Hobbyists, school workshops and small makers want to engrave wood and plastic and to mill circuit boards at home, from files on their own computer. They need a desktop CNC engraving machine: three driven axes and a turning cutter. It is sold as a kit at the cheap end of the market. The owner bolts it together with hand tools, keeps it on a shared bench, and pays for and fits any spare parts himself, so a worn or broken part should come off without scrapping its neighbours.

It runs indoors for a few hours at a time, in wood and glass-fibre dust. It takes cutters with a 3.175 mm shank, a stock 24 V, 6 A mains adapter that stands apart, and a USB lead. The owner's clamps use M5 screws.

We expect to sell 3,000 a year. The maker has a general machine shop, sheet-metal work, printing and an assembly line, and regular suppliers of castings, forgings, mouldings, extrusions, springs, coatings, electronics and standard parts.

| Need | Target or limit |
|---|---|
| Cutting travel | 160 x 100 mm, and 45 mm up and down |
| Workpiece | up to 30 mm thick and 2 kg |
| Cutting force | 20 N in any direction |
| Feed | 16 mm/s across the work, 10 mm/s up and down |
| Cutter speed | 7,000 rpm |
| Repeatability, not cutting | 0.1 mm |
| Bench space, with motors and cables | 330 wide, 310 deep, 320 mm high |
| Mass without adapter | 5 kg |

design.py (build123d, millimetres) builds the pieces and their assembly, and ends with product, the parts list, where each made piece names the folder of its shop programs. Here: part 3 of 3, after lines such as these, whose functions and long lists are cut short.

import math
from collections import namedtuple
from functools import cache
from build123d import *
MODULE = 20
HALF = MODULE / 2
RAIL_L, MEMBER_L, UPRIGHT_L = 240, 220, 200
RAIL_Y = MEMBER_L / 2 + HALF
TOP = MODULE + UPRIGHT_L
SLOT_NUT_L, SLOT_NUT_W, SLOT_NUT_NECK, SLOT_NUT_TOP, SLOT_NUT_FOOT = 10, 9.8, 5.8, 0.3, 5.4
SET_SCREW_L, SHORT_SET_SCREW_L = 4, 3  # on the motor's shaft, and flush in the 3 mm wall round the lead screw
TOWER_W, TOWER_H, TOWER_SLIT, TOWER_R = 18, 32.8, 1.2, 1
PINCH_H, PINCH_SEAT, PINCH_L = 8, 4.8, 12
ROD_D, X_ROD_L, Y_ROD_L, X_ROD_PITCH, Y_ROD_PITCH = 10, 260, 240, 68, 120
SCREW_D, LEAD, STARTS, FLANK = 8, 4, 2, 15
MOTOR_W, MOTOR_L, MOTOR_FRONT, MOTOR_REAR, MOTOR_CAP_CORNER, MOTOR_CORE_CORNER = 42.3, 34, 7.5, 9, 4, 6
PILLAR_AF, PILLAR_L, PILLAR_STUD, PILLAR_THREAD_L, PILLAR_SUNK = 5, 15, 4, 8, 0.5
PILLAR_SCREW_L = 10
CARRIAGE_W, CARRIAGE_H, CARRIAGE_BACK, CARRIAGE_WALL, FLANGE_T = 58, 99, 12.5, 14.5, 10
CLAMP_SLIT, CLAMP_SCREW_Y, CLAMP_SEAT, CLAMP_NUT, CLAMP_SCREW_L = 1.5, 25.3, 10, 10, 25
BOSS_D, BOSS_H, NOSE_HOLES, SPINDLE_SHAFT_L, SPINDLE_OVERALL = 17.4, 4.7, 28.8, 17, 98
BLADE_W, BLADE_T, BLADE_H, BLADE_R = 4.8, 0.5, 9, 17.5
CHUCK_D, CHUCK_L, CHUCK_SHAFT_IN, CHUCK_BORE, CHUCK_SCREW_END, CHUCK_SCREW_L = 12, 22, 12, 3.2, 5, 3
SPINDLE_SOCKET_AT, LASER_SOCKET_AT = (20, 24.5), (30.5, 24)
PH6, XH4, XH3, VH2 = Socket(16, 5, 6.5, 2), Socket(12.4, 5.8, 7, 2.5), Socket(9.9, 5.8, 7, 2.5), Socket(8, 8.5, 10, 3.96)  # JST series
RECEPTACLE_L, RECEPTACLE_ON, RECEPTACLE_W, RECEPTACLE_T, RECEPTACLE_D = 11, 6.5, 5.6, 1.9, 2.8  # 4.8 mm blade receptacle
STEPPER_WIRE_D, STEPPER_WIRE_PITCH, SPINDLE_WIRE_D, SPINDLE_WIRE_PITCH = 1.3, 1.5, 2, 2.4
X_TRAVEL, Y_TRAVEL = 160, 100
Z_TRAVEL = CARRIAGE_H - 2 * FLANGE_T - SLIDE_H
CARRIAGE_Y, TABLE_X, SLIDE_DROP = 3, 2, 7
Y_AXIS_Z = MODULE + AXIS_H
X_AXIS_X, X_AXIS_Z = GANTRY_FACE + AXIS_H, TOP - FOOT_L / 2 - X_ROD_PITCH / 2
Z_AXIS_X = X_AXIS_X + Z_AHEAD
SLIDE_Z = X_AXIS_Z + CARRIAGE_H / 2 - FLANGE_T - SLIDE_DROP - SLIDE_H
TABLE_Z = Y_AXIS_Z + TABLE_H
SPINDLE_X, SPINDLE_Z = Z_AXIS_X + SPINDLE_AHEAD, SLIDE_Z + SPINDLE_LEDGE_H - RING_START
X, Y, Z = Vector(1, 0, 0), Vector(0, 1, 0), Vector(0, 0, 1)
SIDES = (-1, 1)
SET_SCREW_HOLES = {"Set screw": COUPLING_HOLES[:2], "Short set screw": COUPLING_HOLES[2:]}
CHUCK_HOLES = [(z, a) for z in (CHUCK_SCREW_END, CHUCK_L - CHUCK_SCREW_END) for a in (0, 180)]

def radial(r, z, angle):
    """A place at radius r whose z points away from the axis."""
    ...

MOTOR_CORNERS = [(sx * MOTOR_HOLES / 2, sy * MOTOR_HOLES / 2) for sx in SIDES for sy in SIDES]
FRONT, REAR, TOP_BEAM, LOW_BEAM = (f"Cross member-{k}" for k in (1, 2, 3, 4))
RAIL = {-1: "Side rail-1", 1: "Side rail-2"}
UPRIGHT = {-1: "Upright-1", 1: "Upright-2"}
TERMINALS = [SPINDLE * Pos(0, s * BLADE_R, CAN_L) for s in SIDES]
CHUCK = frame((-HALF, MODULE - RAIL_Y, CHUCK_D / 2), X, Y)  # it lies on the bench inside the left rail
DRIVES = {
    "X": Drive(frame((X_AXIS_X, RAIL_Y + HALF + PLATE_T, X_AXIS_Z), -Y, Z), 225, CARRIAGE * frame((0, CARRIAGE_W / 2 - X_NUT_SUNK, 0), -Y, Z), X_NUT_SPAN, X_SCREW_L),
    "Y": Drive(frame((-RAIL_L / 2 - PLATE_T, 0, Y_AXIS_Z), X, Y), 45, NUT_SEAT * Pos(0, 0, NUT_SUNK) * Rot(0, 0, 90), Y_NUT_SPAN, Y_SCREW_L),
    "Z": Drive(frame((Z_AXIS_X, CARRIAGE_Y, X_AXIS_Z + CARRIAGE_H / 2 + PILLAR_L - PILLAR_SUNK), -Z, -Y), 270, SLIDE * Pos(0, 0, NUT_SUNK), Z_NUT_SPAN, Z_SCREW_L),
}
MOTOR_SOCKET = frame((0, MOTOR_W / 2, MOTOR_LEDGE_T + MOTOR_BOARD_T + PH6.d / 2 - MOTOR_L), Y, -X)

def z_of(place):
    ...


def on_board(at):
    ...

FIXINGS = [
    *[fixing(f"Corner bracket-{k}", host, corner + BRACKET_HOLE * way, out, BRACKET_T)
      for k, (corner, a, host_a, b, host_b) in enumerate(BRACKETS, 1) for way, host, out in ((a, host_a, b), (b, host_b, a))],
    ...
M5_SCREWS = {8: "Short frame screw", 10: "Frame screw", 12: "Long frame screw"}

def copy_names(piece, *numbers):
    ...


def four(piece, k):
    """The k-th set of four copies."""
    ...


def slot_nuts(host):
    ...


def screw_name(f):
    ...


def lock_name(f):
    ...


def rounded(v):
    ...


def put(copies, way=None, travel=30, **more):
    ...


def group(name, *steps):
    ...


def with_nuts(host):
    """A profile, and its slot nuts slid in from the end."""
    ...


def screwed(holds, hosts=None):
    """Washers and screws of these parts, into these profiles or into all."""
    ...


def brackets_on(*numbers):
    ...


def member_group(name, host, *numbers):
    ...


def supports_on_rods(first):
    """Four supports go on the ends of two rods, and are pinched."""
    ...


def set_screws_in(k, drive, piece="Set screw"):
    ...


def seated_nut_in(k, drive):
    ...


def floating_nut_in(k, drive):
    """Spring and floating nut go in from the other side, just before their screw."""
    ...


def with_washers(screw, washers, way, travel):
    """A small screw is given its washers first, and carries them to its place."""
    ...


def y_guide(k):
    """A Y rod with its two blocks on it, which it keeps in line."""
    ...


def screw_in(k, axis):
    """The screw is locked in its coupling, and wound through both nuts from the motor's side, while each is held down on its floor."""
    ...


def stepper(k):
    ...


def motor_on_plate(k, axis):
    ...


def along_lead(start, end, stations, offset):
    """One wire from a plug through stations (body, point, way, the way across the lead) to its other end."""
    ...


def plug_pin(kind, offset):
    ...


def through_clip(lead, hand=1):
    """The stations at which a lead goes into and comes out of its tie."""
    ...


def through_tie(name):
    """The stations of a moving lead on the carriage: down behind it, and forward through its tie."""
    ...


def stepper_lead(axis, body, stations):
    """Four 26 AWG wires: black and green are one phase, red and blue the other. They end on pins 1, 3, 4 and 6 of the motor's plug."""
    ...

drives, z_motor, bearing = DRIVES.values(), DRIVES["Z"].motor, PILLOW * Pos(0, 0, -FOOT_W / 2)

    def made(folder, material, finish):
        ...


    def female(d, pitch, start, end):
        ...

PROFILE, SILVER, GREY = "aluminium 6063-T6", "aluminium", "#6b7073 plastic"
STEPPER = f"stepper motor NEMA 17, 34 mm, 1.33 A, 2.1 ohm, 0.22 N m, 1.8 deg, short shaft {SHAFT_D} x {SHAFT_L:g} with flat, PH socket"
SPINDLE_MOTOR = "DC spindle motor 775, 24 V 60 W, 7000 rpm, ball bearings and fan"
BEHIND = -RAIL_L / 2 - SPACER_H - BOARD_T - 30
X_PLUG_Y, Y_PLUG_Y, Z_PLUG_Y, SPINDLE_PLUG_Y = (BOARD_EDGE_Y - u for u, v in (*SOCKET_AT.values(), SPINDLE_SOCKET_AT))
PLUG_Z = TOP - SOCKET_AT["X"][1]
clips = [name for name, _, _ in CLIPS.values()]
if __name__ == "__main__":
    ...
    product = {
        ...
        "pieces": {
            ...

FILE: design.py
            "Table": made("table", PROFILE, SILVER),
            "Corner bracket": made("corner_bracket", "aluminium A380", SILVER),
            "Rod support": {**made("rod_support", "aluminium A380", SILVER), "threads": [female(4, 0.7, (-TOWER_SLIT / 2, PINCH_H, 0), (-TOWER_W / 2, PINCH_H, 0))]},
            "Brace": made("brace", "ABS", GREY),
            "Bushing block": made("bushing_block", "ABS", GREY),
            "Nut seat": made("nut_seat", "ABS", GREY),
            "Pillow block": made("pillow_block", "ABS", GREY),
            "Carriage": made("carriage", "ABS", GREY),
            "Slide": made("slide", "ABS", GREY),
            "X rod": made("x_rod", "hardened shaft steel", "chrome"),
            "Y rod": made("y_rod", "hardened shaft steel", "chrome"),
            "Z rod": made("z_rod", "hardened shaft steel", "chrome"),
            "Lead nut": made("lead_nut", "brass C360", "brass"),
            "Preload spring": made("preload_spring", "spring steel", "steel"),
            "Coupling": made("coupling", "aluminium 6061-T6", "#1f55c8 anodised aluminium"),
            "Motor plate": made("motor_plate", "steel DC01", "nickel"),
            "Chuck": made("chuck", "brass C360", "brass"),
            "Controller": made("controller", "FR4", "#137a45 plastic"),
            "Side guard": made("side_guard", "PC", "clear"),
            "Front guard": made("front_guard", "PC", "clear"),
            **{f"{axis} screw": {"bought": f"rolled lead screw Tr8x4 (P2) x {d.length}", "material": "stainless steel 304", "finish": "stainless steel"} for axis, d in DRIVES.items()},
            "X bushing": {"bought": "linear ball bushing LM10LUU, sealed", "material": "bearing steel 100Cr6", "finish": "blackened steel", "grams": 62},
            "Y bushing": {"bought": "linear ball bushing LM10UU, sealed", "material": "bearing steel 100Cr6", "finish": "blackened steel", "grams": 30},
            "Z bushing": {"bought": "linear ball bushing LM8SUU, sealed", "material": "bearing steel 100Cr6", "finish": "blackened steel", "grams": 11},
            "Bearing outer ring": {"bought": "BEARING 688"},
            "Bearing inner ring": {"bought": "BEARING 688"},
            "Stepper case": {"bought": STEPPER, "material": "steel", "finish": "black paint", "grams": 165,
                             "threads": [female(3, 0.5, (x, y, 0), (x, y, -MOTOR_FRONT - 2)) for x, y in MOTOR_CORNERS]},
            "Stepper rotor": {"bought": STEPPER, "material": "steel", "finish": "steel", "grams": 48},
            "Stepper tie": {"bought": STEPPER, "material": "steel", "finish": "zinc steel", "grams": 1.5},
            "Stepper board": {"bought": STEPPER, "material": "FR4", "finish": "#137a45 plastic", "grams": 0.2},
            "Stepper socket": {"bought": STEPPER, "material": "PA6", "finish": "white plastic", "grams": 1},
            "Spindle can": {"bought": SPINDLE_MOTOR, "material": "steel", "finish": "zinc steel", "grams": 230},
            "Spindle armature": {"bought": SPINDLE_MOTOR, "material": "steel", "finish": "#4a453f paint", "grams": 119},
            "Spindle terminal": {"bought": SPINDLE_MOTOR, "material": "brass C260", "finish": "brass", "grams": 0.17},
            "Receptacle": {"bought": "blade receptacle 4.8 x 0.5, 10 A", "material": "brass C260", "finish": "brass", "grams": 0.5},
            "Receptacle sleeve": {"bought": "soft insulating sleeve for a 4.8 receptacle", "material": "PVC", "finish": "clear", "grams": 0.2},
            "Stepper plug": {"bought": "plug JST PHR-6, keyed, 2 A", "material": "PA6", "finish": "white plastic", "grams": 0.5},
            "Board socket": {"bought": "socket JST B4B-XH-A, keyed, 3 A", "material": "PA6", "finish": "white plastic", "grams": 0.5},
            "Board plug": {"bought": "plug JST XHP-4, keyed, 3 A", "material": "PA6", "finish": "white plastic", "grams": 0.5},
            "Spindle socket": {"bought": "socket JST B2P-VH, keyed, 10 A", "material": "PA6", "finish": "white plastic", "grams": 0.7},
            "Spindle plug": {"bought": "plug JST VHR-2N, keyed, 10 A", "material": "PA6", "finish": "white plastic", "grams": 0.7},
            "Socket strip": {"bought": "socket strip 1 x 8, 2.54 mm", "material": "PBT-GF30", "finish": "black plastic", "grams": 0.6},
            "Driver": {"bought": "stepper driver module A4988, 35 V, 1 A rms a phase uncooled", "material": "FR4", "finish": "#d8402a paint", "grams": 2.5},
            "Heat sink": {"bought": "heat sink 9 x 9 x 5 with thermal adhesive tape", "material": "aluminium 6063-T6", "finish": "aluminium", "grams": 0.6},
            "Cutter": {"bought": "carbide V engraving cutter 3.175 x 20 deg", "material": "tool steel O1", "finish": "steel", "grams": 1.3},
            "Spacer": {"bought": "nylon spacer 10 x 5.3 x 4", "material": "PA6", "finish": "white plastic", "grams": 0.3},
            "Slot nut": {"bought": "T-slot nut M5 for slot 6, with spring ball", "material": "steel", "finish": "zinc steel", "grams": 2.4, "threads": [female(5, 0.8, (0, 0, -SLOT_NUT_TOP), (0, 0, -SLOT_NUT_FOOT))]},
            "Washer": {"bought": "ISO7089 M5", "finish": "zinc steel"},
            "Safety washer": {"bought": "ribbed safety washer S5, 9 x 5.3 x 0.6", "material": "spring steel", "finish": "zinc steel", "grams": 0.2},
            **{name: {"bought": "screw-down cable tie mount M5, with tie 3.6", "material": "PA6", "finish": "white plastic", "grams": 0.9} for name in ("Lead clip", "Spindle clip")},
            **{name: {"bought": "cable tie 3.6 x 100, cut short", "material": "PA6", "finish": "black plastic", "grams": 0.1} for name in ("Lead tie", "Spindle tie")},  # drawn without its head
            **{name: {"bought": f"ISO4762 M5x{length}", "finish": "zinc steel"} for length, name in M5_SCREWS.items()},
            "Pinch screw": {"bought": f"ISO4762 M4x{PINCH_L}", "finish": "blackened steel"},
            "Clamp screw": {"bought": f"ISO4762 M4x{CLAMP_SCREW_L}", "finish": "zinc steel"},
            "Clamp washer": {"bought": "small washer ISO 7092, 8 x 4.3 x 0.5", "material": "steel", "finish": "zinc steel", "grams": 0.14},
            "Clamp spring washer": {"bought": "split spring washer DIN 127, 7.6 x 4.1 x 0.9", "material": "spring steel", "finish": "zinc steel", "grams": 0.2},
            "Clamp nut": {"bought": "ISO4032 M4", "finish": "zinc steel"},
            "Pillar": {"bought": f"hexagon brass pillar M3 x {PILLAR_L} + {PILLAR_STUD}, male-female", "material": "brass C360", "finish": "brass", "grams": 2.5,
                       "threads": [{"male": True, "d": 3, "pitch": 0.5, "from": [0, 0, 0], "to": [0, 0, -PILLAR_STUD]}, female(3, 0.5, (0, 0, PILLAR_L), (0, 0, PILLAR_L - PILLAR_THREAD_L))]},
            "Pillar washer": {"bought": "ISO7089 M3", "finish": "zinc steel"},
            "Pillar screw": {"bought": f"ISO4762 M3x{PILLAR_SCREW_L}", "finish": "zinc steel"},
            "Motor screw": {"bought": "ISO7045 M3x6", "finish": "zinc steel"},
            "Set screw": {"bought": f"ISO4026 M4x{SET_SCREW_L}", "finish": "blackened steel"},
            "Short set screw": {"bought": f"ISO4026 M4x{SHORT_SET_SCREW_L}", "finish": "blackened steel"},
            "Chuck screw": {"bought": f"ISO4026 M3x{CHUCK_SCREW_L}", "finish": "blackened steel"},
        },

        # All lead nuts are keyed by their flats and have side play. Each spring holds its block on the flange of nut 1, 2 or 3, and nut 4, 5 or 6 against the far flank;
        # each nut stands in its block's body
        "bodies": {
            "frame": ["Side rail-1"],
            "table": ["Table-1", "Nut seat-1", *four("Bushing block", 1), *four("Y bushing", 1), *copy_names("Lead nut", 2, 5), "Preload spring-2",
                      *slot_nuts("Table-1"), *[name(f) for f in FIXINGS if f.host == "Table-1" for name in (screw_name, lock_name)]],
            "carriage": ["Carriage-1", *copy_names("X bushing", 1, 2), *copy_names("Z rod", 1, 2), *copy_names("Lead nut", 1, 4), "Preload spring-1",
                         *four("Pillar", 1), *four("Pillar screw", 1), *copy_names("Pillar washer", *range(1, 9)), "Lead tie-1", "Spindle tie-1",
                         "Stepper case-3", "Stepper board-3", "Stepper socket-3", "Stepper plug-3", *four("Stepper tie", 3)],
            "slide": ["Slide-1", *four("Z bushing", 1), *copy_names("Lead nut", 3, 6), "Preload spring-3", "Clamp screw-1", "Clamp washer-1", "Clamp spring washer-1", "Clamp nut-1",
                      "Spindle can-1", *copy_names("Spindle terminal", 1, 2), *copy_names("Receptacle", 1, 2), *copy_names("Receptacle sleeve", 1, 2)],
            "spindle": ["Spindle armature-1"],
            **{f"{axis} screw": [f"{axis} screw-1", f"Coupling-{k}", f"Stepper rotor-{k}", *[f"{piece}-{n}" for piece in SET_SCREW_HOLES for n in (2 * k - 1, 2 * k)],
                                 *["Bearing inner ring-1"] * (axis == "Y")] for k, axis in enumerate(DRIVES, 1)},
        },
        "joins": [
            *[[f"Y rod-{(k + 1) // 2}", f"Rod support-{k}", "clamp"] for k in (1, 2, 3, 4)],
            *[[f"X rod-{(k + 1) // 2}", f"Rod support-{k + 4}", "clamp"] for k in (1, 2, 3, 4)],
            *[[f"Y bushing-{k}", f"Bushing block-{k}", "press"] for k in (1, 2, 3, 4)],
            *[[name, "Carriage-1", "press"] for name in (*copy_names("X bushing", 1, 2), *copy_names("Z rod", 1, 2))],
            *[[name, "Slide-1", "press"] for name in four("Z bushing", 1)],
            ["Bearing outer ring-1", "Pillow block-1", "press"],
            ["Spindle can-1", "Slide-1", "clamp"],
            *[[name, "Controller-1", "solder"] for name in (*copy_names("Socket strip", *range(1, 7)), *copy_names("Board socket", 1, 2, 3), "Spindle socket-1")],
            *[[f"Heat sink-{k}", f"Driver-{k}", "glue"] for k in (1, 2, 3)],
            *[[f"Driver-{(k + 1) // 2}", f"Socket strip-{k}", "press"] for k in range(1, 7)],
            *[[f"{end} plug-{k}", f"{end} socket-{k}", "press"] for end in ("Stepper", "Board") for k in (1, 2, 3)],
            ["Spindle plug-1", "Spindle socket-1", "press"],
            *[[f"Receptacle-{k}", f"Spindle terminal-{k}", "press"] for k in (1, 2)],
            *[[f"Receptacle sleeve-{k}", f"Receptacle-{k}", "press"] for k in (1, 2)],
            *[[name, "Carriage-1", "tie"] for name in ("Lead tie-1", "Spindle tie-1")],
        ],
        "joints": [
            {"name": "Y axis", "type": "slide", "on": "frame", "moves": "table", "at": [TABLE_X, 0, Y_AXIS_Z], "axis": [1, 0, 0], "range": [-Y_TRAVEL / 2 - TABLE_X, Y_TRAVEL / 2 - TABLE_X]},
            {"name": "X axis", "type": "slide", "on": "frame", "moves": "carriage", "at": [X_AXIS_X, CARRIAGE_Y, X_AXIS_Z], "axis": [0, 1, 0], "range": [-X_TRAVEL / 2 - CARRIAGE_Y, X_TRAVEL / 2 - CARRIAGE_Y]},
            {"name": "Z axis", "type": "slide", "on": "carriage", "moves": "slide", "at": [Z_AXIS_X, CARRIAGE_Y, SLIDE_Z], "axis": [0, 0, 1], "range": [SLIDE_DROP - Z_TRAVEL, SLIDE_DROP]},
            {"name": "spindle", "type": "hinge", "on": "slide", "moves": "spindle", "at": [SPINDLE_X, CARRIAGE_Y, SPINDLE_Z], "axis": [0, 0, -1]},
            *[{"name": f"{axis} screw", "type": "hinge", "on": on, "moves": f"{axis} screw", "at": rounded(DRIVES[axis].motor.position), "axis": rounded(way)}
              for axis, on, way in (("X", "frame", Y), ("Y", "frame", X), ("Z", "carriage", Z))],
        ],
        "stops": [{"joint": "Z axis", "at": at, "between": ["Slide-1", "Carriage-1"]} for at in (SLIDE_DROP - Z_TRAVEL, SLIDE_DROP)],
        "couples": [{"follows": f"{axis} screw", "drive": f"{axis} axis", "ratio": -360 / LEAD, "between": [f"{axis} screw-1", f"Lead nut-{k}"], "starts": STARTS} for k, axis in enumerate(DRIVES, 1)],
        # Microstepped at 1.1 A peak a stepper gives 0.129 N m. The greased 4 mm lead (friction 0.1) with its sprung nuts takes 0.094 N m for 70 N, and 0.124 for 100 N.
        # The spindle gives 0.032 N m an ampere over its idle 0.3 A: 2.1 A at its rated torque, 5 A at its peak.
        # Thrust that overcomes a spring moves its block 0.3 mm, onto the floating nut's flange.
        # 4 mm past the range of X, and 3 mm past that of Y, carriage or blocks meet the rod supports, and the motor stalls.
        "drives": [
            *[{"joint": f"{axis} axis", "by": [f"Stepper case-{k}", f"Stepper rotor-{k}"], "rated": 70, "peak": 100, "speed": speed} for k, (axis, speed) in enumerate(zip(DRIVES, (16, 16, 10)), 1)],
            {"joint": "spindle", "by": ["Spindle can-1", "Spindle armature-1"], "rated": 0.056, "peak": 0.15, "speed": 42000},
        ],
        "tools": [{"on": "Spindle armature-1", "at": [SPINDLE_X, CARRIAGE_Y, SPINDLE_Z - BOSS_H - SPINDLE_SHAFT_L], "payload_kg": 0.05},
                  {"on": "Table-1", "at": [TABLE_X, 0, TABLE_Z + MODULE], "payload_kg": 2}],
        "carries": [{"on": ["Table-1"], "newtons": 40}],
        "beside": ["Chuck-1", "Cutter-1", *four("Chuck screw", 1)],
        # Rails. 24 V 6 A: from the mains adapter, which stands apart, through the kit's boxed 8 A stop button into 8 A jack J1 and through slow 4 A plug-in fuse F1. It gives 2.7 A at rated load, and 5.6 A for
        # the spindle's brief peak. Suppressor D4 clips spikes, and shorts a reversed supply through the fuse. C1 buffers the spindle, C13 to C15 the drivers, C16 the converter.
        # 12 V 2 A: step-down converter U3, for a laser head on socket J7, which takes the spindle's place.
        # 5 V 0.1 A: regulator U4, for the ATmega328P (U1), the USB bridge (U2) and the drivers' logic. TVS array U5 guards the USB lines at their socket J2.
        # X, Y and Z steppers: A4988 drivers A1, A2 and A3 on 24 V, 0.2 A each; sockets J3, J4 and J5; four 26 AWG wires each. They are set to 1.1 A peak,
        # which is 0.78 A rms a phase: a module then loses 1.3 W (1.8 at worst), and under its heat sink the chip reaches about 95 C (115) of the 150 that it bears.
        # Spindle: MOSFET Q1 with freewheel diode D2 on 24 V; socket J6; red and black 18 AWG wires. The firmware runs it up over a second, on under 2 A.
        # At 5.2 A, as in a jam, shunt R6 and Q2 pull the processor's abort input, which stops the spindle and the feeds.
        # The machine has no brakes, encoders or sensors. Header J8 takes optional limit switches, probe and abort key; the latching stop button cuts all drives.
        "cables": [
            *stepper_lead("X", "frame", [("frame", (BEHIND + 4, X_PLUG_Y + 20, PLUG_Z - 8), Y, -X), *through_clip("X", -1), ("frame", (BEHIND + 22, RAIL_Y + 34, X_AXIS_Z + 10), (0, 1, -0.7), -Z)]),
            *stepper_lead("Y", "frame", [("frame", (BEHIND + 4, Y_PLUG_Y - 6, PLUG_Z - 20), (0, -0.6, -1), -Y), *through_clip("Y", -1)]),
            *stepper_lead("Z", "carriage", [("frame", (BEHIND + 6, Z_PLUG_Y - 18, PLUG_Z - 14), -Y, X), ("frame", (BEHIND + 18, -HALF + 2, PLUG_Z - 10), (1, -0.3, 0.7), Y), *through_clip("Z", -1),
                                            ("frame", (BEHIND + 22, -HALF - 2, TOP + 36), Z, Y), ("frame", (BEHIND + 40, -HALF - 6, TOP + 58), X, Y), *through_tie("Z"),
                                            ("carriage", (X_AXIS_X + 8, CARRIAGE_Y - 20, TOP + 4), (0, 0.2, 1), Y), ("carriage", (X_AXIS_X - 7, CARRIAGE_Y - 7, TOP + 27), (0, 0.4, 1), Y)]),
            *[{"d": SPINDLE_WIRE_D, "finish": f"{colour} plastic",
               "through": along_lead(("frame", on_board(SPINDLE_SOCKET_AT) * plug_pin(VH2, -s / 2)), ("slide", place * Pos(0, 0, BLADE_H - RECEPTACLE_ON + RECEPTACLE_L)),
                                     [("frame", (BEHIND + 2, SPINDLE_PLUG_Y - 16, PLUG_Z + 9), -Y, -X), ("frame", (BEHIND + 4, Z_PLUG_Y, PLUG_Z + 7), (0.2, -1, -0.3), -X),
                                      ("frame", (BEHIND + 17, Z_PLUG_Y - 17, PLUG_Z - 3), (1, -0.5, 0), -Y), *through_clip("spindle"),
                                      ("frame", (BEHIND + 22, HALF + 5, TOP + 36), Z, -X), ("frame", (BEHIND + 40, MODULE, TOP + 60), X, Y), *through_tie("spindle"),
                                      ("carriage", (Z_AXIS_X - 16, CARRIAGE_Y + 30, TOP + 16), (0.3, 0.1, 1), Y), ("carriage", (Z_AXIS_X + 12, CARRIAGE_Y + 26, TOP + 64), (1, -0.4, 0.3), Y)], s * SPINDLE_WIRE_PITCH / 2)}
              for s, colour, place in zip(SIDES, ("black", "red"), TERMINALS)],
        ],
        # M5 screws take 3 N m on metal and 0.5 N m on plastic or the board, and the pillar screws 0.2 N m (11 MPa under their washers). The clamp screw is drawn up
        # until its spring washer is just flat (400 N, 12 MPa), which then follows warmth and creep by up to 1 mm.
        # Set screws and M3 screws have a dry locking patch: no liquid threadlocker comes near the ABS. The lead screws are greased; the nuts' flanges go in dry.
        "order": [
            # base
            *with_nuts(RAIL[-1]),
            member_group("front member", FRONT, 1, 2), put("@front member", Y),
            member_group("rear member", REAR, 3, 4), put("@rear member", Y),
            group("right rail", *with_nuts(RAIL[1])), put("@right rail", Y),
            *screwed(four("Corner bracket", 1), RAIL.values()),
            # table, upside down: the rods line up the blocks, which end flush with it, and then place their own supports on the base
            group("table", *with_nuts("Table-1"), *y_guide(1), *y_guide(2), *screwed(four("Bushing block", 1)), *supports_on_rods(1)),
            put("@table", Z), *screwed(four("Rod support", 1)),
            # Y drive: the nut seat is screwed down last, from below with the base on its side, where the screw has put it
            group("Y drive", put("Nut seat-1"), seated_nut_in(2, DRIVES["Y"]),
                  group("floating nut", put("Lead nut-5"), put("Preload spring-2", -X, 15)), put("@floating nut", Z), *screw_in(2, "Y")),
            put("@Y drive", -X, RAIL_L), *motor_on_plate(2, "Y"),
            group("pillow block", put("Pillow block-1"), put(["Bearing outer ring-1", "Bearing inner ring-1"], -X, 8)), put("@pillow block", X), *screwed(["Pillow block-1"]),
            *screwed(["Nut seat-1"]),
            # gantry
            group("gantry", *with_nuts(UPRIGHT[-1]),
                  member_group("top beam", TOP_BEAM, 5, 6), put("@top beam", Y),
                  member_group("lower beam", LOW_BEAM, 7, 8), put("@lower beam", Y, MEMBER_L + MODULE),
                  group("right upright", *with_nuts(UPRIGHT[1])), put("@right upright", Y),
                  *screwed(four("Corner bracket", 2), UPRIGHT.values())),
            put("@gantry", Z, 70), *brackets_on(9, 10), *screwed(copy_names("Corner bracket", 9, 10)),
            put(copy_names("Brace", 1, 2), X + Z), *screwed(copy_names("Brace", 1, 2)),
            # carriage with its Z drive, on the X rods
            group("carriage", put("Carriage-1"), put(copy_names("X bushing", 1, 2), Y, CARRIAGE_W + 2),
                  group("slide", put("Slide-1"), put(copy_names("Z bushing", 1, 2), -Z, 20), put(copy_names("Z bushing", 3, 4), Z, 20),
                        put("Clamp nut-1", Y, 10), *with_washers("Clamp screw-1", ["Clamp spring washer-1", "Clamp washer-1"], X, 40), *floating_nut_in(3, DRIVES["Z"])),
                  put("@slide", X, 50), put(copy_names("Z rod", 1, 2), Z, CARRIAGE_H),
                  {"put": ["Lead nut-3"], "path": [rounded(-20 * Z), rounded(90 * X)]}, *screw_in(3, "Z"),
                  put(four("Pillar washer", 1), Z, 10), group("Z motor", put(stepper(3)), put(four("Pillar", 1), -Z, 8)), put("@Z motor", Z),
                  *[step for k in (1, 2, 3, 4) for step in with_washers(f"Pillar screw-{k}", [f"Pillar washer-{k + 4}"], -Z, CARRIAGE_H + PILLAR_SCREW_L)], *set_screws_in(3, DRIVES["Z"]),
                  put(copy_names("X rod", 1, 2), Y, X_ROD_L), *supports_on_rods(5)),
            put("@carriage", X), *screwed(four("Rod support", 2)),
            seated_nut_in(1, DRIVES["X"]), *floating_nut_in(1, DRIVES["X"]), *screw_in(1, "X"), *motor_on_plate(1, "X"),
            put(["Spindle can-1", "Spindle armature-1", *copy_names("Spindle terminal", 1, 2)], Z, 110),
            # electrics
            group("controller", put("Controller-1"), put([*copy_names("Socket strip", *range(1, 7)), *copy_names("Board socket", 1, 2, 3), "Spindle socket-1"], -X, 10),
                  put(copy_names("Driver", 1, 2, 3), -X, 10), put(copy_names("Heat sink", 1, 2, 3), -X, 10)),
            put(four("Spacer", 1), -X, 10), put("@controller", -X), *screwed(["Controller-1"]),
            put([*copy_names("Board plug", 1, 2, 3), "Spindle plug-1"], -X, 12),
            *[put(f"Stepper plug-{k}", z_of(d.motor * MOTOR_SOCKET), 10) for k, d in enumerate(drives, 1)],
            put(copy_names("Receptacle", 1, 2), Z, 10), put(copy_names("Receptacle sleeve", 1, 2), Z, 15),
            put(clips, -X, 10), *screwed(clips), {"put": ["Lead tie-1", "Spindle tie-1"], "in_place": "tied"},
            # guards
            put("Side guard-1", -Y), put("Side guard-2", Y), *screwed(copy_names("Side guard", 1, 2)),
            put("Front guard-1", X + Z), *screwed(["Front guard-1"]),
            # the chuck, ready to go on the spindle's shaft
            group("chuck", put("Chuck-1"), put("Cutter-1", -z_of(CHUCK), 15), *[put(f"Chuck screw-{k}", z_of(CHUCK * radial(0, z, a)), 6) for k, (z, a) in enumerate(CHUCK_HOLES, 1)]),
            put("@chuck", Z, 15),
        ],
        "show": [
            {"move": {"X axis": -60, "Y axis": -35, "spindle": 720}, "seconds": 0.8},
            {"move": {"Z axis": -24, "spindle": 1440}, "seconds": 0.7},
            {"move": {"X axis": 60, "spindle": 2880}, "seconds": 1.1, "steady": True},
            {"move": {"Y axis": 35, "spindle": 3600}, "seconds": 0.7, "steady": True},
            {"move": {"X axis": -60, "spindle": 5040}, "seconds": 1.1, "steady": True},
            {"move": {"Y axis": -35, "spindle": 5760}, "seconds": 0.7, "steady": True},
            {"move": {"Z axis": 0, "spindle": 6480}, "seconds": 0.5},
            {"move": {"X axis": 0, "Y axis": 0, "spindle": 6840}, "seconds": 0.7},
        ],
        "spec": {
            "grams": 4900,
            "volts": 24, "watts": 144,
            "mates": [["Motor plate-1", "NEMA 17"], ["Motor plate-2", "NEMA 17"]],
            "loads": [{"on": "Spindle can-1", "newtons": 20, "way": [1, 0, 0], "at": [SPINDLE_X, CARRIAGE_Y, SPINDLE_Z - BOSS_H]}],
        },
    }
